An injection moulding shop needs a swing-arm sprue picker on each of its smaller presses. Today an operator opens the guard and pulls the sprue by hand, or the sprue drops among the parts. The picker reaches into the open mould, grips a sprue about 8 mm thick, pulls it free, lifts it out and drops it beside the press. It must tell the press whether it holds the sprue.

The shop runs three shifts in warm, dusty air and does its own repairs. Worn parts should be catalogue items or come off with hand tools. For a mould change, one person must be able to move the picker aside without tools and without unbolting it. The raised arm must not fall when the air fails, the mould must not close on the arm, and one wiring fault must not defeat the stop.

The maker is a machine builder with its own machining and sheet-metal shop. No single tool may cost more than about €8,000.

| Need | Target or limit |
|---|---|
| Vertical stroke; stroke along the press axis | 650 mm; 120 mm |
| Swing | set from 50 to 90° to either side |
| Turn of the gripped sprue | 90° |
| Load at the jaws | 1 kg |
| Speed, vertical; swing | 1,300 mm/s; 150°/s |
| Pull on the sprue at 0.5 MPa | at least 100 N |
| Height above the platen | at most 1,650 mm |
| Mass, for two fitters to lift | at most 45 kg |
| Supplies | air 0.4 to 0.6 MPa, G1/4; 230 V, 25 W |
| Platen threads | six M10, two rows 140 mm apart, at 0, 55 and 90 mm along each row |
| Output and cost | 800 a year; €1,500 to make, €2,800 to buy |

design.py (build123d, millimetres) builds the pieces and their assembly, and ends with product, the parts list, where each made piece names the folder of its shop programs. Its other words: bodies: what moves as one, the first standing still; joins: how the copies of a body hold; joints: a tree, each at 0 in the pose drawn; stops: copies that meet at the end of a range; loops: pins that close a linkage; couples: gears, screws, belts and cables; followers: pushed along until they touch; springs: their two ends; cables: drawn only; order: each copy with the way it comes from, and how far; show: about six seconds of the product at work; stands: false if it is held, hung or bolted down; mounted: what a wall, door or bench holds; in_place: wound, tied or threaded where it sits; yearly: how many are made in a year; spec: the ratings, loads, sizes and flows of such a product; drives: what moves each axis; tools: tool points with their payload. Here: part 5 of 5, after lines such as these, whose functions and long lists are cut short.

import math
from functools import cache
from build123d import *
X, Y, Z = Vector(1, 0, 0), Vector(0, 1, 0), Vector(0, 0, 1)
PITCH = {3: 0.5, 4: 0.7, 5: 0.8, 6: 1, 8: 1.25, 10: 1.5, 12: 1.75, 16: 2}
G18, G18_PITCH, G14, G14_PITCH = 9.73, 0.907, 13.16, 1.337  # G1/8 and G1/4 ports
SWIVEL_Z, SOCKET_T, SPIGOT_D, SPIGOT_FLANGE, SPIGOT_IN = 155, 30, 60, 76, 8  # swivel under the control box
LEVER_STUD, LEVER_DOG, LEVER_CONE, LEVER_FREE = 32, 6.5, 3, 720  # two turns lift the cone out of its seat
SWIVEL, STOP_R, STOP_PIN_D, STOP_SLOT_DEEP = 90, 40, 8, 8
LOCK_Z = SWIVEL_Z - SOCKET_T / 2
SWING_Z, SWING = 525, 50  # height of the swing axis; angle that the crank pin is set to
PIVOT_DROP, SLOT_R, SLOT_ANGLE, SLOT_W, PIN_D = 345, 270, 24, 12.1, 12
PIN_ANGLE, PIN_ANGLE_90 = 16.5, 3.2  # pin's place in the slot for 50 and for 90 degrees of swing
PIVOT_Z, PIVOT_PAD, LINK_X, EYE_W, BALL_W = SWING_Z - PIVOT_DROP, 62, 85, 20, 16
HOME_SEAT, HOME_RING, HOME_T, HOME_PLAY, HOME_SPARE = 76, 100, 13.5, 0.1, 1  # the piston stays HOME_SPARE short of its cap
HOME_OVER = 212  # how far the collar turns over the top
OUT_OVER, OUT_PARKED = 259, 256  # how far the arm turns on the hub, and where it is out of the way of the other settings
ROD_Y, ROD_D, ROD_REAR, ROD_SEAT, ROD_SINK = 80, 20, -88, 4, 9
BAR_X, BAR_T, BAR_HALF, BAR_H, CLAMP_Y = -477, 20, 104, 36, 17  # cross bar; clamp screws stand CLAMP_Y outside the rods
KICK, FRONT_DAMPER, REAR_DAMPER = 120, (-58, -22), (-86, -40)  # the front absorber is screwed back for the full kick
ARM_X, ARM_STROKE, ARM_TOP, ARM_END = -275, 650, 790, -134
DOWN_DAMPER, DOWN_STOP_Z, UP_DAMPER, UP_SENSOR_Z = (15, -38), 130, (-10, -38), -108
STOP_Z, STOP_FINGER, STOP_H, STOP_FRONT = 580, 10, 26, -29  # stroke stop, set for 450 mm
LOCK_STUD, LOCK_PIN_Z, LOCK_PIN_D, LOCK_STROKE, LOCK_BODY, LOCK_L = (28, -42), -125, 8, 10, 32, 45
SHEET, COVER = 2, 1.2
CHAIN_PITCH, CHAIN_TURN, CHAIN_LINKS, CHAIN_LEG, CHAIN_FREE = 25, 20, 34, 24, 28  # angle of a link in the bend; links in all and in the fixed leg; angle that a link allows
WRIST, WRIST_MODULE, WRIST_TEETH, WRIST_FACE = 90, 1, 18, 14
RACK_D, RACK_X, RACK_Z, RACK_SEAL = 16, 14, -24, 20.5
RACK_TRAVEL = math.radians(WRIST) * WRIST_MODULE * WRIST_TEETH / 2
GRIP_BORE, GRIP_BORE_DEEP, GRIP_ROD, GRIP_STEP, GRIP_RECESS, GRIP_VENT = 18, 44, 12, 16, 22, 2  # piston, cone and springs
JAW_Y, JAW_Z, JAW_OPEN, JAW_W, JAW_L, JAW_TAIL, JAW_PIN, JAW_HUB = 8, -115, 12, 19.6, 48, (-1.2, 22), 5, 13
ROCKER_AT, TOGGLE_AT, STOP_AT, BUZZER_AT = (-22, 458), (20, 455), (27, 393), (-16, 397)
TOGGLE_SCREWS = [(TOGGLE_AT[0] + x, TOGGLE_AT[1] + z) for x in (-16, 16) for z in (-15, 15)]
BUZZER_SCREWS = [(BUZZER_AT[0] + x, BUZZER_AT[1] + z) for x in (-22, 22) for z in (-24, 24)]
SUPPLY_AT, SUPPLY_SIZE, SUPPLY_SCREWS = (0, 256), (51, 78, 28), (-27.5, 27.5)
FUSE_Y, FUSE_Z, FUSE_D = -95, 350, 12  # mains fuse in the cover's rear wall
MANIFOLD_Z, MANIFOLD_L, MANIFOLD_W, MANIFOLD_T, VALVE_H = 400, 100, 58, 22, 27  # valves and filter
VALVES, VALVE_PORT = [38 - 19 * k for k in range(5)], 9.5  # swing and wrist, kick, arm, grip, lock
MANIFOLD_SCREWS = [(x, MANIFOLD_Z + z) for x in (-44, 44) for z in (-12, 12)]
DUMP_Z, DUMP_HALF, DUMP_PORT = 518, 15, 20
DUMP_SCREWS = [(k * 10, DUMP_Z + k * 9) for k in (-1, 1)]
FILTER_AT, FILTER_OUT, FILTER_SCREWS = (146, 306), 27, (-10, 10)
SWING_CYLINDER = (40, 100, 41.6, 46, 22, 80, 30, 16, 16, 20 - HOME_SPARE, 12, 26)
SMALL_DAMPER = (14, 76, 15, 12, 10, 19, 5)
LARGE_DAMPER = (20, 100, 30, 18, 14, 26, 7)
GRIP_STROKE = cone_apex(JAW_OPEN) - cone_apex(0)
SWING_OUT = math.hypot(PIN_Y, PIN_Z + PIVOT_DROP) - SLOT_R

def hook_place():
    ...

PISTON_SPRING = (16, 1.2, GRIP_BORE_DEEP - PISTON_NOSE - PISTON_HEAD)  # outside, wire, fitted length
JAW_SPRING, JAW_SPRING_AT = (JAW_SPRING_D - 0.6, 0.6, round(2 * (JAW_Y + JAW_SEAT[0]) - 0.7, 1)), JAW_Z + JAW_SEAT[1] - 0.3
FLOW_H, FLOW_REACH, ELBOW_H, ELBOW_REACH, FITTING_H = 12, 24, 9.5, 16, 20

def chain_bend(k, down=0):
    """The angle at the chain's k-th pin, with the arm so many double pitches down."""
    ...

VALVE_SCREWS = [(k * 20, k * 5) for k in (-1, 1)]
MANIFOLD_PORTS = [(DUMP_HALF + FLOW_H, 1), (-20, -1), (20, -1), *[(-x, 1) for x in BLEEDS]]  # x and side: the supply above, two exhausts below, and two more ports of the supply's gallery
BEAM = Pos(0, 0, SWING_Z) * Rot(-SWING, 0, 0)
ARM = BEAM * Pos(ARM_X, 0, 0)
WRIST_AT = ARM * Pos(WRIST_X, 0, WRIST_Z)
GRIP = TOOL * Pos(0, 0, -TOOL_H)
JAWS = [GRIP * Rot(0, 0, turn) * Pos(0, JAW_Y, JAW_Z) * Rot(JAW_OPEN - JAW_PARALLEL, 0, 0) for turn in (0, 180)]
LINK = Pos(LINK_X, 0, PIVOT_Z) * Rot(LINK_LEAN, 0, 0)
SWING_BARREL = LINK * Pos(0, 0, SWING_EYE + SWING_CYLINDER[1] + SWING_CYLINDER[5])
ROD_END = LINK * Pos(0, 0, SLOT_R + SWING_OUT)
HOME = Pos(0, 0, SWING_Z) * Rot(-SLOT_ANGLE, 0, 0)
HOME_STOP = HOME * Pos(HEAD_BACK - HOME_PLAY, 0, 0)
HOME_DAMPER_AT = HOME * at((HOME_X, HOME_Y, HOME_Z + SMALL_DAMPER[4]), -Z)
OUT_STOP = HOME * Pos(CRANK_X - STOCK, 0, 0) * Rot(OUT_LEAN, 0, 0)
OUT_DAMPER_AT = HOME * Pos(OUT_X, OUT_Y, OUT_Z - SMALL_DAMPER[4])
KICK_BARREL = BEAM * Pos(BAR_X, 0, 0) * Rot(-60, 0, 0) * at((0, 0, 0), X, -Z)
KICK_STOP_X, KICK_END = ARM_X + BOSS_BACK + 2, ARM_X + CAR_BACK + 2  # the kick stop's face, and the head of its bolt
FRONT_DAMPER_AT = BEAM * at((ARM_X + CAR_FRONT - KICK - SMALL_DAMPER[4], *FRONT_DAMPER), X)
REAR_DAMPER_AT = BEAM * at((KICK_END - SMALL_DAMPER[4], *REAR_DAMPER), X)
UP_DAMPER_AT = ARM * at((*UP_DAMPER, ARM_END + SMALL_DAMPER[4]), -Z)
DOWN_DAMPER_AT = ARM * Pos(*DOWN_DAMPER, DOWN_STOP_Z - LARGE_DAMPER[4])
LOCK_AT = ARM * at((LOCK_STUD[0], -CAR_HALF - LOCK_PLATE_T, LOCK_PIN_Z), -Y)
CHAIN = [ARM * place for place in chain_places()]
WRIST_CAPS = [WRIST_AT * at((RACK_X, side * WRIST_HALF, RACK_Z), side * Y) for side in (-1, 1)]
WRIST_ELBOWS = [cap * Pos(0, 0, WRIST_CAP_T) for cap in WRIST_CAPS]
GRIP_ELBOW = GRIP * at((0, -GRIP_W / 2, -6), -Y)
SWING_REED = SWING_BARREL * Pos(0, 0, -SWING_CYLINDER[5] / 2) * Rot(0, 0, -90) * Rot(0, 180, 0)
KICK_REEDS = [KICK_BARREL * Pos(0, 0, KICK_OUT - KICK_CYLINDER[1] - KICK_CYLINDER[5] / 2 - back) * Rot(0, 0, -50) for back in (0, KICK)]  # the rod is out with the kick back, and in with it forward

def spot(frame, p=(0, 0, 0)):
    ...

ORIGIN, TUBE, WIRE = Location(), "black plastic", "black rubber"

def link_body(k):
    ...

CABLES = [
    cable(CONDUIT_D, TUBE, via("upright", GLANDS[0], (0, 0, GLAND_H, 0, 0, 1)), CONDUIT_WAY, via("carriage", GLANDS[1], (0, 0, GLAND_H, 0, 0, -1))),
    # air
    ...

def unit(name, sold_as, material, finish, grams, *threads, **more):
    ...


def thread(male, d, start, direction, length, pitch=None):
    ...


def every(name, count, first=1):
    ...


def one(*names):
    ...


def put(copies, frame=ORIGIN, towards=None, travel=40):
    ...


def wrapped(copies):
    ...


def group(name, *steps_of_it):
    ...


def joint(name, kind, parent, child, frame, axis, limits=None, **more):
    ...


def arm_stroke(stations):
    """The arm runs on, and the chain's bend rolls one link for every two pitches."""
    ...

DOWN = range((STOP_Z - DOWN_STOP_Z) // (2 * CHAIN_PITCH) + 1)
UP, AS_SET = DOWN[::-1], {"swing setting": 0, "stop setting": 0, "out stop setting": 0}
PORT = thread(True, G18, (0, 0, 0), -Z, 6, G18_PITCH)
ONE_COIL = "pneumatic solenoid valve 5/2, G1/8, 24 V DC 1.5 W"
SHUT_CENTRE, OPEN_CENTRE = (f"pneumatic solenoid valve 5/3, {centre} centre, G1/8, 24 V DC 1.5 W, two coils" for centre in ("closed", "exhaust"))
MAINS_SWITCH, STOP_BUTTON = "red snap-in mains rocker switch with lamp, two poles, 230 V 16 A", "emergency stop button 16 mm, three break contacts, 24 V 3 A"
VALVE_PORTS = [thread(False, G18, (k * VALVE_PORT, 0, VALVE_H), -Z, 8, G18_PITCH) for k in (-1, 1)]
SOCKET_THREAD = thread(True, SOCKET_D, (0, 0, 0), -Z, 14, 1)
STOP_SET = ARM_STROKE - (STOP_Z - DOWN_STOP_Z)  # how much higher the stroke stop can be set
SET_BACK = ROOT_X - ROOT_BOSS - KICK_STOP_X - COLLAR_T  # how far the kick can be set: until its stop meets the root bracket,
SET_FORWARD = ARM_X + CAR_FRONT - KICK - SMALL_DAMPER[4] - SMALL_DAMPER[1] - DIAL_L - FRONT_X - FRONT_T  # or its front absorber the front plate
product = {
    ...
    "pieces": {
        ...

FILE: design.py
        **unit("Grip plug", "three-pin sensor plug and socket 24 V, screw-on", "plastic", "yellow plastic", 8),
        **unit("Power supply", "switch-mode power supply in a metal case, 230 V to 24 V 1.1 A", "aluminium", "aluminium", 200, *[thread(False, 3, (0, y, 0), Z, 5) for y in SUPPLY_SCREWS]),
        **unit("Mains socket", "round panel socket 20 mm, 3 pins, 250 V 10 A", "zinc", "nickel", 22, SOCKET_THREAD),
        **unit("Fuse holder", "touch-safe panel fuse holder 250 V, with fuse 5 x 20, 2 A slow", "bakelite", "black plastic", 6, thread(True, FUSE_D, (0, 0, 0), -Z, 10, 1)),
        **unit("Press socket", "round panel socket 20 mm, 14 pins, 125 V 5 A", "zinc", "nickel", 22, SOCKET_THREAD),
        **unit("Controller socket", "round panel socket 20 mm, 12 pins, 125 V 5 A", "zinc", "nickel", 22, SOCKET_THREAD),

        **unit("Earth washer", "serrated lock washer M4, DIN 6798 A", "spring steel", "zinc steel", 0.2), **unit("Earth lug", "crimp ring terminal M4, bare, 0.5-1.5 mm2", "copper", "tin", 0.6),
        **unit("Cable bush", "push-in cable bushing 16 x 14", "pa6", "black plastic", 0.4), **unit("Exit bush", "push-in cable bushing 12 x 10", "pa6", "black plastic", 0.2),
        **unit("Grommet", "rubber grommet 25 x 30 x 2", "rubber", "black rubber", 3), **unit("Lead grommet", "rubber grommet 3 x 12 x 7", "rubber", "black rubber", 2),
        **unit("Mains switch", MAINS_SWITCH, "pa6", "black plastic", 12), **unit("Mains rocker", MAINS_SWITCH, "pc", "#b5201c plastic", 2),
        **unit("Direction switch", "miniature toggle switch on a carrier plate, 1 pole, 24 V 3 A", "plastic", "black plastic", 12,
               *[thread(False, 3, (x - TOGGLE_AT[0], z - TOGGLE_AT[1], -COVER), -Z, 3) for x, z in TOGGLE_SCREWS]),
        **unit("Stop button", STOP_BUTTON, "plastic", "black plastic", 12, thread(True, 16, (0, 0, 0), -Z, 14, 1)), **unit("Stop mushroom", STOP_BUTTON, "plastic", "#b5201c plastic", 3),
        **unit("Buzzer", "flange buzzer 24 V 30 mA", "abs", "black plastic", 25, *[thread(False, 3, (x - BUZZER_AT[0], z - BUZZER_AT[1], 0), Z, 4) for x, z in BUZZER_SCREWS]),
        **unit("Manifold", "valve manifold, 5 stations, G1/8, with gaskets", "aluminium", "aluminium", 270,
               *[thread(False, G18, (x, side * MANIFOLD_W / 2, MANIFOLD_T / 2), -side * Y, 8, G18_PITCH) for x, side in MANIFOLD_PORTS], *[thread(False, 3, (-x, z - MANIFOLD_Z, 0), Z, 8) for x, z in MANIFOLD_SCREWS],
               *[thread(False, 3, (-x - v, u, MANIFOLD_T), -Z, 9) for x in VALVES for u, v in VALVE_SCREWS]),
        **unit("Swing valve", SHUT_CENTRE, "aluminium", "aluminium", 66, *VALVE_PORTS), **unit("Swing valve coil", SHUT_CENTRE, "pa6 over copper", "black plastic", 55),
        **unit("Stroke valve", OPEN_CENTRE, "aluminium", "aluminium", 66, *VALVE_PORTS), **unit("Stroke valve coil", OPEN_CENTRE, "pa6 over copper", "black plastic", 55),
        **unit("Dump valve", "pneumatic solenoid soft-start and dump valve 3/2, normally closed, G1/4, 24 V DC 1.5 W", "aluminium", "black plastic", 190, thread(False, G18, (0, -DUMP_HALF, DUMP_PORT), Y, 7, G18_PITCH),
               *[thread(False, G14, (side * DUMP_HALF, 0, DUMP_PORT), -side * X, 10, G14_PITCH) for side in (-1, 1)], *[thread(False, 3, (-x, z - DUMP_Z, 0), Z, 8) for x, z in DUMP_SCREWS]),
        **unit("Valve", ONE_COIL, "aluminium", "aluminium", 66, *VALVE_PORTS), **unit("Valve coil", ONE_COIL, "pa6 over copper", "black plastic", 55),
        **unit("Twin fitting", "push-in Y fitting G1/8, 6 and 4 mm tubes", "brass and pbt", "black plastic", 12, PORT), **unit("Triple fitting", "push-in branch fitting G1/8, one 6 and two 4 mm tubes", "brass and pbt", "black plastic", 14, PORT),
        **unit("Bleed valve", "push-in check valve G1/8, 4 mm tube, free from tube to thread through a 0.8 mm orifice, 10 bar", "brass", "nickel", 10, PORT),
        **unit("Fitting", "push-in fitting G1/8, 6 mm tube", "brass", "nickel", 9, PORT), **unit("Small fitting", "push-in fitting G1/8, 4 mm tube", "brass", "nickel", 8, PORT),
        **unit("Supply fitting", "push-in fitting G1/8, 8 mm tube", "brass", "nickel", 11, PORT), **unit("Supply elbow", "push-in swivel elbow G1/4, 8 mm tube", "brass and pbt", "black plastic", 19, thread(True, G14, (0, 0, 0), -Z, 8, G14_PITCH)),
        **unit("Port plug", "screw plug G1/8", "brass", "nickel", 6, PORT), **unit("Silencer", "sintered silencer G1/8", "bronze", "brass", 9, PORT),
        **unit("Filter regulator", "filter regulator G1/4 with gauge, 0.05 to 0.85 MPa", "aluminium and polycarbonate", "dark grey plastic", 300,
               *[thread(False, G14, (0, side * 20, 0), -side * Y, 10, G14_PITCH) for side in (-1, 1)], *[thread(False, 4, (-FILTER_OUT, y, 0), X, 8) for y in FILTER_SCREWS]),
    },
    "bodies": {
        "base": one("Pedestal", "Hook") + every("Hook screw", 2),
        "swivel lever": one("Swivel lever"),
        "upright": one("Upright", "Stop pin", "Spigot", "Pivot stud", "Pivot washer", "Pivot nut", "Box back", "Board", "Power supply", "Mains socket", "Press socket", "Controller socket",
                       "Box cover", "Box roof", "Fuse holder", "Fuse holder nut", "Mains switch", "Mains rocker", "Direction switch", "Stop button", "Stop mushroom", "Stop button nut", "Buzzer", "Valve tray",
                       "Manifold", "Dump valve", "Swing valve", "Supply fitting", "Filter regulator", "Valve cover", "Conduit gland", "Gland nut", "Twin fitting", "Lead grommet")
        + [c for name, count in {"Spigot screw": 4, "Swing bearing outer ring": 2, "Bearing cap": 2, "Cap screw": 8, "Box screw": 5, "Standoff": 6, "Board screw": 6, "Supply screw": 2,
                                 "Socket nut": 3, "Grommet": 3, "Clinch nut": 8, "Cover screw": 8, "Buzzer screw": 4, "Tray screw": 4, "Manifold screw": 6, "Swing valve coil": 2, "Valve": 2, "Valve coil": 2,
                                 "Stroke valve": 2, "Stroke valve coil": 4, "Supply elbow": 3, "Small fitting": 2, "Port plug": 2, "Switch screw": 4,
                                 "Valve screw": 10, "Triple fitting": 2, "Bleed valve": 2, "Fitting": 3, "Silencer": 3, "Filter screw": 2, "Earth stud": 2, "Earth washer": 2, "Earth lug": 3, "Earth nut": 2}.items() for c in every(name, count)],
        "home stop": one("Stop collar", "Collar washer", "Collar screw", "Stop post", "Home switch", "Home switch nut") + every("Post screw", 2) + every("Absorber", 2, 4) + every("Absorber dial", 2, 4) + every("Absorber nut", 2, 5),
        "out stop": one("Stop arm", "Arm washer", "Arm screw"),
        "swing barrel": one("Swing cylinder", "Cylinder switch", "Swing switch band") + every("Speed controller", 2),
        "swing rod": one("Swing piston rod", "Rod end nut", "Rod end"),
        "beam": one("Swing shaft", "Bearing spacer", "Crank", "Key screw", "End washer", "Shaft screw", "Root bracket", "Front plate") + every("Member screw", 12)
        + [c for name in ("Swing bearing inner ring", "Key", "Root screw", "Guide rod", "Rear rod screw", "Front rod screw", "Side member") for c in every(name, 2)],
        "cross bar": one("Cross bar", "Clamp lever", "Bar screw", "Kick cylinder", "Ring nut", "Absorber", "Absorber dial", "Absorber nut") + ["Loop tie-2"]
        + every("Speed controller", 2, 3) + every("Cylinder switch", 2, 2) + every("Kick switch band", 2),
        "kick stop": one("Kick stop", "Stop bolt", "Stop bolt nut") + ["Clamp lever-2"],
        "crank pin": one("Crank pin", "Pin spacer", "Pin washer", "Pin nut", "Rod end ball"),
        "carriage": one("Carriage", "Kick piston rod", "Rod nut", "Arm cylinder", "Arm absorber", "Arm absorber nut", "Arm switch", "Arm switch nut", "Lock bracket", "Lock cylinder",
                        "Lock brace", "Rod coupling", "Nose nut", "Junction box", "Loop tie", "Chain guide", "Guide gusset", "Conduit bracket", "Chain fixed end", "Check controller") + ["Conduit gland-2", "Gland nut-2", "Elbow-2", "Speed controller-5"]
        + every("Absorber", 2, 2) + every("Absorber dial", 2, 2) + every("Absorber nut", 3, 2)
        + [c for name, count in {"Ball bush": 4, "Bush spacer": 2, "Bush washer": 4, "Bush screw": 4, "Runner block": 2, "Block screw": 8, "Cable tie": 3, "Lock bracket screw": 2, "Lock screw": 4,
                                 "Brace screw": 2, "Coupling screw": 2, "Wide line clip": 2, "Line clip": 2, "Clip screw": 4, "Bundle tie": 3, "Junction screw": 2, "Sensor plug": 4,
                                 "Bracket screw": 8, "Chain screw": 2, "Chain nut": 2}.items() for c in every(name, count)],
        "arm": one("Arm profile", "Rail", "Arm piston rod", "Top plate", "End plate", "Lock stud", "Stud nut", "Wrist body", "Chain moving end", "Cable bush", "Floating joint", "Hand tie") + every("Rod nut", 2, 2)
        + [c for name, count in {"Rail screw": 15, "Exit bush": 2, "Top screw": 4, "End plate screw": 4, "Wrist screw": 4, "Wrist cap": 2, "Cap seal": 2, "Wrist cap screw": 8, "Wrist speed controller": 2,
                                 "Wrist bearing outer ring": 1, "Top bearing outer ring": 1}.items() for c in every(name, count)],
        "stroke stop": one("Stroke stop", "Stop gib") + every("Stop screw", 2),
        "lock pin": one("Lock pin"),
        "rack": one("Rack piston") + every("Rack seal", 2),
        "hand": one("Wrist pinion", "Thrust ring", "Tool block", "Gripper seal", "Gripper body", "Piston spring", "Jaw spring", "Grip switch", "Grip plug", "Plug screw", "Elbow")
        + [c for name, count in {"Wrist bearing inner ring": 1, "Top bearing inner ring": 1, "Tool screw": 2, "Gripper screw": 4, "Cheek": 2, "Cheek screw": 4, "Cheek pin": 2, "Jaw pin": 2, "Jaw clip": 2, "Grip switch screw": 2}.items() for c in every(name, count)],
        "piston": one("Grip piston", "Grip cone", "Piston seal", "Magnet"),
        "far jaw": one("Jaw", "Roller", "Roller pin"),
        "near jaw": ["Jaw-2", "Roller-2", "Roller pin-2"],
        "front plunger": ["Absorber plunger-1"], "rear plunger": ["Absorber plunger-2"], "up plunger": ["Absorber plunger-3"], "down plunger": one("Arm absorber plunger"),
        "home plunger": ["Absorber plunger-4"], "out plunger": ["Absorber plunger-5"],
        **{link_body(k): [f"Chain link-{k + 1}"] for k in range(CHAIN_LINKS)},
    },
    "joins": [  # screws and studs without a lock nut are set with threadlocker
        ["Stop pin-1", "Upright-1", "press"], ["Root bracket-1", "Swing shaft-1", "clamp"], ["Guide gusset-1", "Chain guide-1", "weld"], ["Box roof-1", "Box cover-1", "weld"], ["Magnet-1", "Grip piston-1", "glue"],
        ["Wrist bearing inner ring-1", "Wrist pinion-1", "press"], ["Top bearing inner ring-1", "Wrist pinion-1", "press"],
        ["Mains switch-1", "Box cover-1", "snap"], ["Grommet-1", "Box back-1", "snap"], ["Grommet-2", "Valve tray-1", "snap"], ["Grommet-3", "Valve tray-1", "snap"], ["Lead grommet-1", "Upright-1", "snap"],
        *[pair for k in (1, 2) for pair in ([f"Swing bearing inner ring-{k}", "Swing shaft-1", "press"],
                                            [f"Kick switch band-{k}", "Kick cylinder-1", "tie"], [f"Kick switch band-{k}", f"Cylinder switch-{k + 1}", "tie"],
                                            [f"Roller pin-{k}", f"Jaw-{k}", "press"], [f"Jaw clip-{k}", f"Jaw pin-{k}", "snap"], *[[f"Cheek pin-{k}", cheek, "press"] for cheek in every("Cheek", 2)])],
        ["Swing switch band-1", "Swing cylinder-1", "tie"], ["Swing switch band-1", "Cylinder switch-1", "tie"],
        *[[bush, "Arm profile-1", "press"] for bush in every("Exit bush", 2)], ["Cable bush-1", "Top plate-1", "press"],  # they grip by ribs that aren't drawn
        ["Earth stud-1", "Box back-1", "press"], ["Earth stud-2", "Box cover-1", "press"], *[[f"Clinch nut-{k}", "Box back-1" if k < 5 else "Valve tray-1", "press"] for k in range(1, 9)],
        *[[tie, "Arm cylinder-1", "tie"] for tie in every("Cable tie", 3)], *[[standoff, "Box back-1", "press"] for standoff in every("Standoff", 6)],
    ],
    "joints": [
        joint("swivel", "hinge", "base", "upright", Pos(0, 0, SWIVEL_Z), Z, [0, SWIVEL], after={"swivel lock": LEVER_FREE}, holds_by=["Swivel lever-1", "Spigot-1"]),
        joint("swivel lock", "screw", "base", "swivel lever", Pos(0, 0, LOCK_Z), Y, [0, LEVER_FREE], pitch=PITCH[16]),
        joint("swing", "hinge", "upright", "beam", BEAM, -X, [-90 - SWING, 90 - SWING], after={"swing setting": -PIN_ANGLE, "stop setting": 90 + SLOT_ANGLE, "out stop setting": OUT_PARKED}),
        joint("stop setting", "hinge", "upright", "home stop", HOME_STOP, X, [0, HOME_OVER], after={"swing": -SWING, "out stop setting": OUT_PARKED}, holds_by=["Stop collar-1", "Upright-1"]),
        joint("out stop setting", "hinge", "beam", "out stop", OUT_STOP, X, [-SWING, OUT_OVER], after={"swing": -SWING, "swing setting": SLOT_ANGLE - PIN_ANGLE}, holds_by=["Stop arm-1", "Crank-1"]),
        joint("swing setting", "hinge", "beam", "crank pin", BEAM * Pos(LINK_X, 0, -PIVOT_DROP), X, [-SLOT_ANGLE - PIN_ANGLE, SLOT_ANGLE - PIN_ANGLE], after={"swing": -SWING, "stop setting": 90 + SLOT_ANGLE}, holds_by=["Pin washer-1", "Crank-1"]),
        joint("swing pivot", "hinge", "upright", "swing barrel", LINK, X),
        joint("swing stroke", "slide", "swing barrel", "swing rod", SWING_BARREL, Z, [-HOME_SPARE - SWING_OUT, SWING_CYLINDER[1] - HOME_SPARE - SWING_OUT]),
        joint("kick setting", "slide", "beam", "cross bar", BEAM * Pos(BAR_X, 0, 0), -X, [-SET_BACK, SET_FORWARD], after={"kick stop setting": -SET_BACK}, holds_by=["Cross bar-1", "Guide rod-1"]),
        joint("kick stop setting", "slide", "beam", "kick stop", BEAM * Pos(KICK_STOP_X, -ROD_Y, 0), -X, [-SET_BACK, KICK], after={"kick": KICK}, holds_by=["Kick stop-1", "Guide rod-1"]),
        joint("kick", "slide", "cross bar", "carriage", ARM, -X, [0, KICK]),
        joint("lock", "slide", "carriage", "lock pin", LOCK_AT, Z, [0, LOCK_STROKE]),
        joint("arm", "slide", "carriage", "arm", ARM, -Z, [0, ARM_STROKE], after={"lock": LOCK_STROKE, "stroke setting": STOP_SET}),
        joint("stroke setting", "slide", "arm", "stroke stop", ARM * Pos(0, 0, STOP_Z), Z, [DOWN_STOP_Z - STOP_Z, STOP_SET], holds_by=["Stop gib-1", "Rail-1"]),
        joint("wrist", "hinge", "arm", "hand", WRIST_AT, Z, [0, WRIST]),
        joint("rack", "slide", "arm", "rack", WRIST_AT * Pos(RACK_X, 0, RACK_Z), Y, [0, RACK_TRAVEL]),
        joint("grip", "slide", "hand", "piston", GRIP, -Z, [0, GRIP_STROKE]),
        joint("far jaw", "hinge", "hand", "far jaw", JAWS[0], -X, [0, JAW_OPEN]),
        joint("near jaw", "hinge", "hand", "near jaw", JAWS[1], -X, [0, JAW_OPEN]),
        joint("front plunger", "slide", "cross bar", "front plunger", FRONT_DAMPER_AT, Z, [-SMALL_DAMPER[2], 0]),
        joint("home plunger", "slide", "home stop", "home plunger", HOME_DAMPER_AT, Z, [-SMALL_DAMPER[2], 0]),
        joint("out plunger", "slide", "home stop", "out plunger", OUT_DAMPER_AT, Z, [0, SMALL_DAMPER[2]]),
        joint("rear plunger", "slide", "carriage", "rear plunger", REAR_DAMPER_AT, Z, [0, SMALL_DAMPER[2]]),
        joint("up plunger", "slide", "carriage", "up plunger", UP_DAMPER_AT, Z, [0, SMALL_DAMPER[2]]),
        joint("down plunger", "slide", "carriage", "down plunger", DOWN_DAMPER_AT, Z, [-LARGE_DAMPER[2], 0]),
        *[joint(link_body(k - 1), "hinge", link_body(k), link_body(k - 1), CHAIN[k], X, [-CHAIN_FREE - chain_bend(k), CHAIN_FREE - chain_bend(k)], limp=True) for k in range(CHAIN_LINKS, 0, -1)],
    ],
    "stops": [{"joint": "swivel", "at": end, "between": ["Stop pin-1", "Pedestal-1"]} for end in (0, SWIVEL)],
    "loops": [{"between": ["swing rod", "crank pin"], "at": spot(ROD_END), "axis": [1, 0, 0]}, {"between": [link_body(0), "carriage"], "at": spot(CHAIN[0]), "axis": [1, 0, 0]}],
    "couples": [{"follows": "rack", "drive": "wrist", "ratio": RACK_TRAVEL / WRIST, "between": ["Rack piston-1", "Wrist pinion-1"]}],
    "followers": [
        {"joint": "far jaw", "between": ["Roller-1", "Grip cone-1"], "toward": -1}, {"joint": "near jaw", "between": ["Roller-2", "Grip cone-1"], "toward": -1},
        {"joint": "front plunger", "between": ["Absorber plunger-1", "Carriage-1"], "toward": 1}, {"joint": "rear plunger", "between": ["Absorber plunger-2", "Stop bolt-1"], "toward": 1},
        {"joint": "up plunger", "between": ["Absorber plunger-3", "End plate-1"], "toward": 1}, {"joint": "down plunger", "between": ["Arm absorber plunger-1", "Stroke stop-1"], "toward": 1},
        {"joint": "home plunger", "between": ["Absorber plunger-4", "Crank-1"], "toward": 1}, {"joint": "out plunger", "between": ["Absorber plunger-5", "Stop arm-1"], "toward": 1},
    ],
    "springs": [
        {"copy": "Piston spring-1", "from": ["hand", spot(GRIP, (0, 0, -GRIP_BORE_DEEP))], "to": ["piston", spot(GRIP, (0, 0, PISTON_SPRING[2] - GRIP_BORE_DEEP))]},
        {"copy": "Jaw spring-1", "from": ["near jaw", spot(GRIP, (0, -JAW_SPRING[2] / 2, JAW_SPRING_AT))], "to": ["far jaw", spot(GRIP, (0, JAW_SPRING[2] / 2, JAW_SPRING_AT))]},
    ],
    "drives": [  # rated at 0.5 MPa, peak at 0.6; kick and arm on the rod's side
        # the crank's leverage changes with the angle: this is at the end of the 90 degree swing, where the weight asks most; at home it is 10 N m
        {"joint": "swing", "by": ["Swing cylinder-1", "Swing piston rod-1"], "rated": 44, "peak": 53, "speed": 150},
        {"joint": "kick", "by": ["Kick cylinder-1", "Kick piston rod-1"], "rated": 132, "peak": 158, "speed": 400},
        {"joint": "arm", "by": ["Arm cylinder-1", "Arm piston rod-1"], "rated": 132, "peak": 158, "speed": 1300, "brake": True},  # the lock holds the raised arm, and the check valve at its lower port the lowered one
        {"joint": "lock", "by": ["Lock cylinder-1", "Lock pin-1"], "rated": 55, "peak": 70, "speed": 100},
        {"joint": "wrist", "by": ["Wrist body-1", "Rack piston-1"], "rated": 0.9, "peak": 1.08, "speed": 300},
        {"joint": "grip", "by": ["Gripper body-1", "Grip piston-1"], "rated": 127, "peak": 152, "speed": 120},
    ],
    "tools": [{"on": "Gripper body-1", "at": spot(GRIP, (0, 0, JAW_Z - JAW_L + 10)), "payload_kg": 1}],
    "cables": CABLES,
    "order": [
        put("Pedestal-1"), put("Hook-1", ORIGIN, -X), put(every("Hook screw", 2), hook_place(), -X),
        group("upright", put("Upright-1"), put("Stop pin-1", ORIGIN, -Z), put("Lead grommet-1", ORIGIN, X)), put("@upright", ORIGIN, Z),
        put("Spigot-1", ORIGIN, -Z, 180), put(every("Spigot screw", 4), ORIGIN, -Z, 200), put("Swivel lever-1", ORIGIN, Y, 50),

        group("box", put("Box back-1"), put(every("Clinch nut", 2), ORIGIN, -X, 10), put(every("Clinch nut", 2, 3), ORIGIN, Z, 10), put(every("Standoff", 6), ORIGIN, Y), put("Grommet-1", ORIGIN, -Y), put(one("Mains socket", "Press socket", "Controller socket"), ORIGIN, -Z),
              put(every("Socket nut", 3), ORIGIN, Z), put("Power supply-1", ORIGIN, -Y), put(every("Supply screw", 2), ORIGIN, Y),
              put("Earth stud-1", ORIGIN, Y), *[put(c, ORIGIN, -Y) for c in ("Earth washer-1", "Earth lug-1", "Earth lug-2", "Earth nut-1")]),
        put("@box", ORIGIN, -Y), put(every("Box screw", 5), ORIGIN, -Y), put("Board-1", ORIGIN, -Y), put(every("Board screw", 6), ORIGIN, -Y),
        group("cover", put("Box cover-1"), put("Box roof-1", ORIGIN, Z), put(one("Mains switch", "Mains rocker"), ORIGIN, -Y), put("Direction switch-1", ORIGIN, Y), put(every("Switch screw", 4), ORIGIN, -Y),
              put(one("Stop button", "Stop mushroom"), ORIGIN, -Y), put("Stop button nut-1", ORIGIN, Y), put("Buzzer-1", ORIGIN, Y), put(every("Buzzer screw", 4), ORIGIN, -Y),
              put("Earth stud-2", ORIGIN, X), *[put(c, ORIGIN, -X, 20) for c in ("Earth washer-2", "Earth lug-3", "Earth nut-2")], put("Fuse holder-1", ORIGIN, X), put("Fuse holder nut-1", ORIGIN, -X, 30)),
        put("@cover", ORIGIN, -Y, 70), put(every("Cover screw", 2), ORIGIN, X), put(every("Cover screw", 2, 3), ORIGIN, -Z),
        group("tray", put("Valve tray-1"), put(every("Clinch nut", 2, 5), ORIGIN, X, 10), put(every("Clinch nut", 2, 7), ORIGIN, -Y, 10), put("Grommet-2", ORIGIN, Y), put("Grommet-3", ORIGIN, X),
              put("Filter regulator-1", ORIGIN, X), put(every("Filter screw", 2), ORIGIN, -X), put("Supply elbow-1", ORIGIN, -Y, 15),
              group("valves", put("Manifold-1"), put(one("Swing valve") + every("Swing valve coil", 2), ORIGIN, Y), *[put([f"Stroke valve-{k}", *every("Stroke valve coil", 2, 2 * k - 1)], ORIGIN, Y) for k in (1, 2)],
                    *[put([f"Valve-{k}", f"Valve coil-{k}"], ORIGIN, Y) for k in (1, 2)], put(every("Valve screw", 10), ORIGIN, Y),
                    put(every("Triple fitting", 2) + one("Twin fitting") + every("Fitting", 3) + every("Small fitting", 2) + every("Port plug", 2), ORIGIN, Y), put(one("Supply fitting") + every("Bleed valve", 2), ORIGIN, Z), put(every("Silencer", 2), ORIGIN, -Z)),
              {"put": ["@valves"], "path": [[0, 22, 0], [-130, 0, 0]]},
              group("dump", put("Dump valve-1"), put("Supply elbow-2", ORIGIN, X), put("Supply elbow-3", ORIGIN, -X), put("Silencer-3", ORIGIN, -Z)),
              put("Conduit gland-1", ORIGIN, Z), put("Gland nut-1", ORIGIN, -Z), put("@dump", ORIGIN, Y, 130), put(every("Manifold screw", 6), ORIGIN, -Y)),
        put("@tray", ORIGIN, Y), put(every("Tray screw", 4), ORIGIN, Y),
        put("Valve cover-1", ORIGIN, Y, 130), put(every("Cover screw", 2, 5), ORIGIN, -X), put(every("Cover screw", 2, 7), ORIGIN, Y),

        group("shaft", put("Swing shaft-1"), put(["Swing bearing outer ring-1", "Swing bearing inner ring-1"], ORIGIN, X, 190), put("Bearing spacer-1", ORIGIN, X, 170), put("Key-1", BEAM, Z)),
        put("@shaft", ORIGIN, -X, 200), put(["Swing bearing outer ring-2", "Swing bearing inner ring-2"], ORIGIN, X, 60),
        group("home stop", put("Stop collar-1"), put("Collar washer-1", HOME, Z), put("Collar screw-1", HOME, Z, 50), put("Stop post-1", ORIGIN, X), put(every("Post screw", 2), ORIGIN, -X),
              put(["Absorber-5", "Absorber dial-5", "Absorber plunger-5"], HOME, -Z, 50), put("Absorber nut-6", HOME, -Z, 70),
              put(["Absorber-4", "Absorber dial-4", "Absorber plunger-4"], HOME, Z, 70), put("Absorber nut-5", HOME, Z, 70), put("Home switch-1", HOME, -Z), put("Home switch nut-1", HOME, Z, 20)),
        put("@home stop", ORIGIN, X, 70), put("Bearing cap-1", ORIGIN, -X, 90), put("Bearing cap-2", ORIGIN, X, 50), put(every("Cap screw", 4), ORIGIN, -X), put(every("Cap screw", 4, 5), ORIGIN, X), put("Key-2", BEAM, Z),
        put("Pivot stud-1", ORIGIN, X),
        group("swing cylinder", put(one("Swing cylinder", "Swing piston rod")), put("Rod end nut-1", LINK, Z), put(one("Rod end", "Rod end ball"), LINK, Z),
              put(every("Speed controller", 2), LINK, Y), put("Cylinder switch-1", SWING_REED, Y), wrapped(one("Swing switch band"))),
        put("@swing cylinder", ORIGIN, X, 50), put("Pivot washer-1", ORIGIN, X), put("Pivot nut-1", ORIGIN, X),
        group("crank", put("Crank-1"), put("Stop arm-1", ORIGIN, -X), put("Arm washer-1", OUT_STOP, -Y), put("Arm screw-1", OUT_STOP, -Y, 60)),
        put("@crank", ORIGIN, X, 60), put("End washer-1", ORIGIN, X), put("Shaft screw-1", ORIGIN, X), put("Key screw-1", BEAM, Z, 20),
        put("Pin spacer-1", LINK, Z), put("Crank pin-1", ORIGIN, -X, 60), put("Pin washer-1", ORIGIN, X), put("Pin nut-1", ORIGIN, X),

        group("gripper", put("Gripper body-1"), put("Piston spring-1", GRIP, Z, 50),
              group("piston", put("Grip piston-1"), put("Magnet-1", GRIP, Z), put("Grip cone-1", GRIP, -Z), put("Piston seal-1", GRIP, Z)), put("@piston", GRIP, Z, 100),
              put("Gripper seal-1", GRIP, Z), put("Tool block-1", GRIP, Z), put(every("Gripper screw", 4), GRIP, Z),
              put("Cheek-2", GRIP, -X), put(every("Cheek screw", 2), GRIP, -X), put(every("Cheek pin", 2), GRIP, X), put(every("Jaw pin", 2), GRIP, -X),
              *[step for k in (1, 2) for step in (group(f"jaw {k}", put(f"Jaw-{k}"), put(f"Roller-{k}", JAWS[k - 1], Z), put(f"Roller pin-{k}", GRIP, X)), put(f"@jaw {k}", GRIP, X))],
              put("Jaw spring-1", GRIP, -Z), put("Cheek-1", GRIP, X), put(every("Cheek screw", 2, 3), GRIP, X), put(every("Jaw clip", 2), GRIP, -Z, 15),
              put("Elbow-1", GRIP, -Y), put("Grip switch-1", GRIP, X), put(every("Grip switch screw", 2), GRIP, X), put("Grip plug-1", GRIP, -Y), put("Plug screw-1", GRIP, -Y)),
        group("wrist", put("Wrist body-1"), put(["Wrist bearing outer ring-1", "Wrist bearing inner ring-1"], ARM, Z, 60),
              group("rack", put("Rack piston-1"), put("Rack seal-1", ARM, -Y), put("Rack seal-2", ARM, Y)),
              put("@rack", ARM, -Y, 70),  # the far seal goes on once the rack stands out beyond, so that it doesn't cross the pinion's bore
              *[step for k, side in ((1, -Y), (2, Y)) for step in (put(f"Cap seal-{k}", ARM, side), put(f"Wrist cap-{k}", ARM, side), put(every("Wrist cap screw", 4, 4 * k - 3), ARM, side), put(f"Wrist speed controller-{k}", ARM, side))],
              put("Wrist pinion-1", ARM, Z, 80), put(["Top bearing outer ring-1", "Top bearing inner ring-1"], ARM, Z)),
        group("carriage", put("Carriage-1"), put(["Ball bush-2", "Ball bush-4"], ARM, -X, 130), put(every("Bush spacer", 2), ARM, -X, 90), put(["Ball bush-1", "Ball bush-3"], ARM, -X, 60), put(every("Bush washer", 4), ARM, -X), put(every("Bush screw", 4), ARM, -X),
              put("Rod coupling-1", ARM, -X), put(every("Coupling screw", 2), ARM, -X), put(every("Wide line clip", 2) + every("Line clip", 2), ARM, -X), put(every("Clip screw", 4), ARM, -X),
              put("Arm absorber nut-1", ARM, Z), put(one("Arm absorber", "Arm absorber plunger"), ARM, Z, 120),
              put(["Absorber-3", "Absorber dial-3", "Absorber plunger-3"], ARM, -Z, 60), put("Absorber nut-4", ARM, -Z, 70), put("Arm switch-1", ARM, -Z), put("Arm switch nut-1", ARM, -Z),
              group("arm", put("Arm profile-1"), put(every("Exit bush", 2), ARM, X), put("Rail-1", ARM, -X), put(every("Rail screw", 15), ARM, -X), put("Runner block-2", ARM, -Z, 200), put("Runner block-1", ARM, -Z, 120)),
              put("@arm", ARM, X, 90), put(every("Block screw", 8), ARM, -X),
              put(one("Arm cylinder", "Arm piston rod"), ARM, Z, 200), put("Nose nut-1", ARM, -Z), put("Check controller-1", ARM, X), put("Speed controller-5", ARM, -X), wrapped(every("Cable tie", 3)),
              put("Rod nut-3", ARM, -Z, 20), put("Floating joint-1", ARM, -Z, 20), put("Rod nut-2", ARM, -Z, 20),
              group("end plate", put("End plate-1"), put("Lock stud-1", ARM, Z), put("Stud nut-1", ARM, -Z)), put("@end plate", ARM, -Z), put(every("End plate screw", 4), ARM, -Z),
              group("stop", put("Stroke stop-1"), put("Stop gib-1", ARM, X), put(every("Stop screw", 2), ARM, -X)), put("@stop", ARM, Z, 240),
              group("top plate", put("Top plate-1"), put("Cable bush-1", ARM, -Z)), put("@top plate", ARM, Z),
              put("@wrist", ARM, -Z), put(every("Wrist screw", 4), ARM, -Z, 60), put("Thrust ring-1", ARM, -Z), put("@gripper", ARM, -Z), put("Tool screw-1", ARM, -X), put("Tool screw-2", ARM, Y),
              group("lock", put("Lock bracket-1"), put(one("Lock cylinder", "Lock pin"), ARM, -Y), put(every("Lock screw", 4), ARM, -Y, 60),
                    put("Lock brace-1", ARM, -Y), put("Elbow-2", ARM, -X), put(every("Brace screw", 2), ARM, -Y),
                    put(["Absorber-2", "Absorber dial-2", "Absorber plunger-2"], ARM, X, 60), put("Absorber nut-2", ARM, -X), put("Absorber nut-3", ARM, X, 70)),
              put("@lock", ARM, -Y, 60), put(every("Lock bracket screw", 2), ARM, -Y),
              group("guide", put("Chain guide-1"), put("Guide gusset-1", ARM, Y, 30)), put("@guide", ARM, -Y),
              put(every("Bracket screw", 4), ARM, -Y), put("Conduit bracket-1", ARM, Y), put(every("Bracket screw", 4, 5), ARM, Y),
              put("Conduit gland-2", ARM, Z), put("Gland nut-2", ARM, -Z, 15), put("Junction box-1", ARM, Y), put(every("Junction screw", 2), ARM, Y), put(every("Sensor plug", 4), ARM, Y), wrapped(every("Bundle tie", 3) + one("Hand tie")),
              put("Chain fixed end-1", ARM, Y), put(every("Chain screw", 2), ARM, -Y), put(every("Chain nut", 2), ARM, Y), put("Chain moving end-1", ARM, Z), put(every("Top screw", 4), ARM, Z),
              *[{"put": [link], "in_place": "opened"} for link in every("Chain link", CHAIN_LINKS)]),
        group("beam", put("Root bracket-1"), put(every("Guide rod", 2), BEAM, -X), put(every("Rear rod screw", 2), BEAM, X, 70),
              group("kick stop", put("Kick stop-1"), put("Stop bolt nut-1", BEAM, -X), put("Stop bolt-1", BEAM, -X, 50)),
              put("@kick stop", BEAM, -X, 430), put("Clamp lever-2", BEAM, Z), put("@carriage", BEAM, -X, 430),
              put("Cross bar-1", BEAM, -X, 170), put("Clamp lever-1", BEAM, Z), put("Bar screw-1", BEAM, Z),
              put(["Absorber-1", "Absorber dial-1", "Absorber plunger-1"], BEAM, -X, 70), put("Absorber nut-1", BEAM, -X, 70),
              put("Rod nut-1", BEAM, -X, 20), put("Ring nut-1", BEAM, X, 20), put(one("Kick cylinder", "Kick piston rod"), BEAM, -X, 180),
              put("Front plate-1", BEAM, -X, 100), put(every("Front rod screw", 2), BEAM, -X), put(every("Speed controller", 2, 3), KICK_BARREL, Y),
              put(every("Cylinder switch", 2, 2), KICK_REEDS[0], Y, 12), wrapped(every("Kick switch band", 2) + every("Loop tie", 2)),
              put("Side member-1", BEAM, -Y), put("Side member-2", BEAM, Y), put(every("Member screw", 6), BEAM, -Y), put(every("Member screw", 6, 7), BEAM, Y)),
        put("@beam", BEAM, -X, 80), put(every("Root screw", 2), BEAM, -Y),
    ],
    "show": [
        {"move": {"swing": -SWING, **AS_SET}, "seconds": 0.8},
        {"move": {"lock": LOCK_STROKE}, "seconds": 0.1},
        *arm_stroke(DOWN),
        {"move": {"kick": KICK}, "seconds": 0.4},
        {"move": {"grip": GRIP_STROKE}, "seconds": 0.2},
        {"move": {"kick": 0}, "seconds": 0.4},
        *arm_stroke(UP),
        {"move": {"lock": 0}, "seconds": 0.1},
        {"move": {"swing": 0, **AS_SET, "wrist": WRIST}, "seconds": 0.8},
        {"move": {"lock": LOCK_STROKE}, "seconds": 0.1},
        *arm_stroke(DOWN),
        {"move": {"grip": 0}, "seconds": 0.2},
        *arm_stroke(UP),
        {"move": {"lock": 0}, "seconds": 0.1},
        {"move": {"swing": -SWING, **AS_SET, "wrist": 0}, "seconds": 0.8},
    ],
    "stands": False,  # it is bolted to the press's platen, and works inside the press's guard
    "mounted": ["Pedestal-1"],
    "spec": {
        "grams": 35000,
        "volts": 230, "watts": 25, "mates": [["Filter regulator-1", "G1/4"]],
        "flows": [{"of": "air", "bar": 6, "in": spot(GRIP_ELBOW, (ELBOW_REACH - 2, 0, ELBOW_H)), "out": spot(GRIP, (0, 8, -5)), "bore": 2},
                  {"of": "air", "bar": 6, "in": spot(WRIST_ELBOWS[1], (ELBOW_REACH - 2, 0, ELBOW_H)), "out": spot(WRIST_CAPS[1], (0, 0, -5)), "bore": 2}],
    },
}
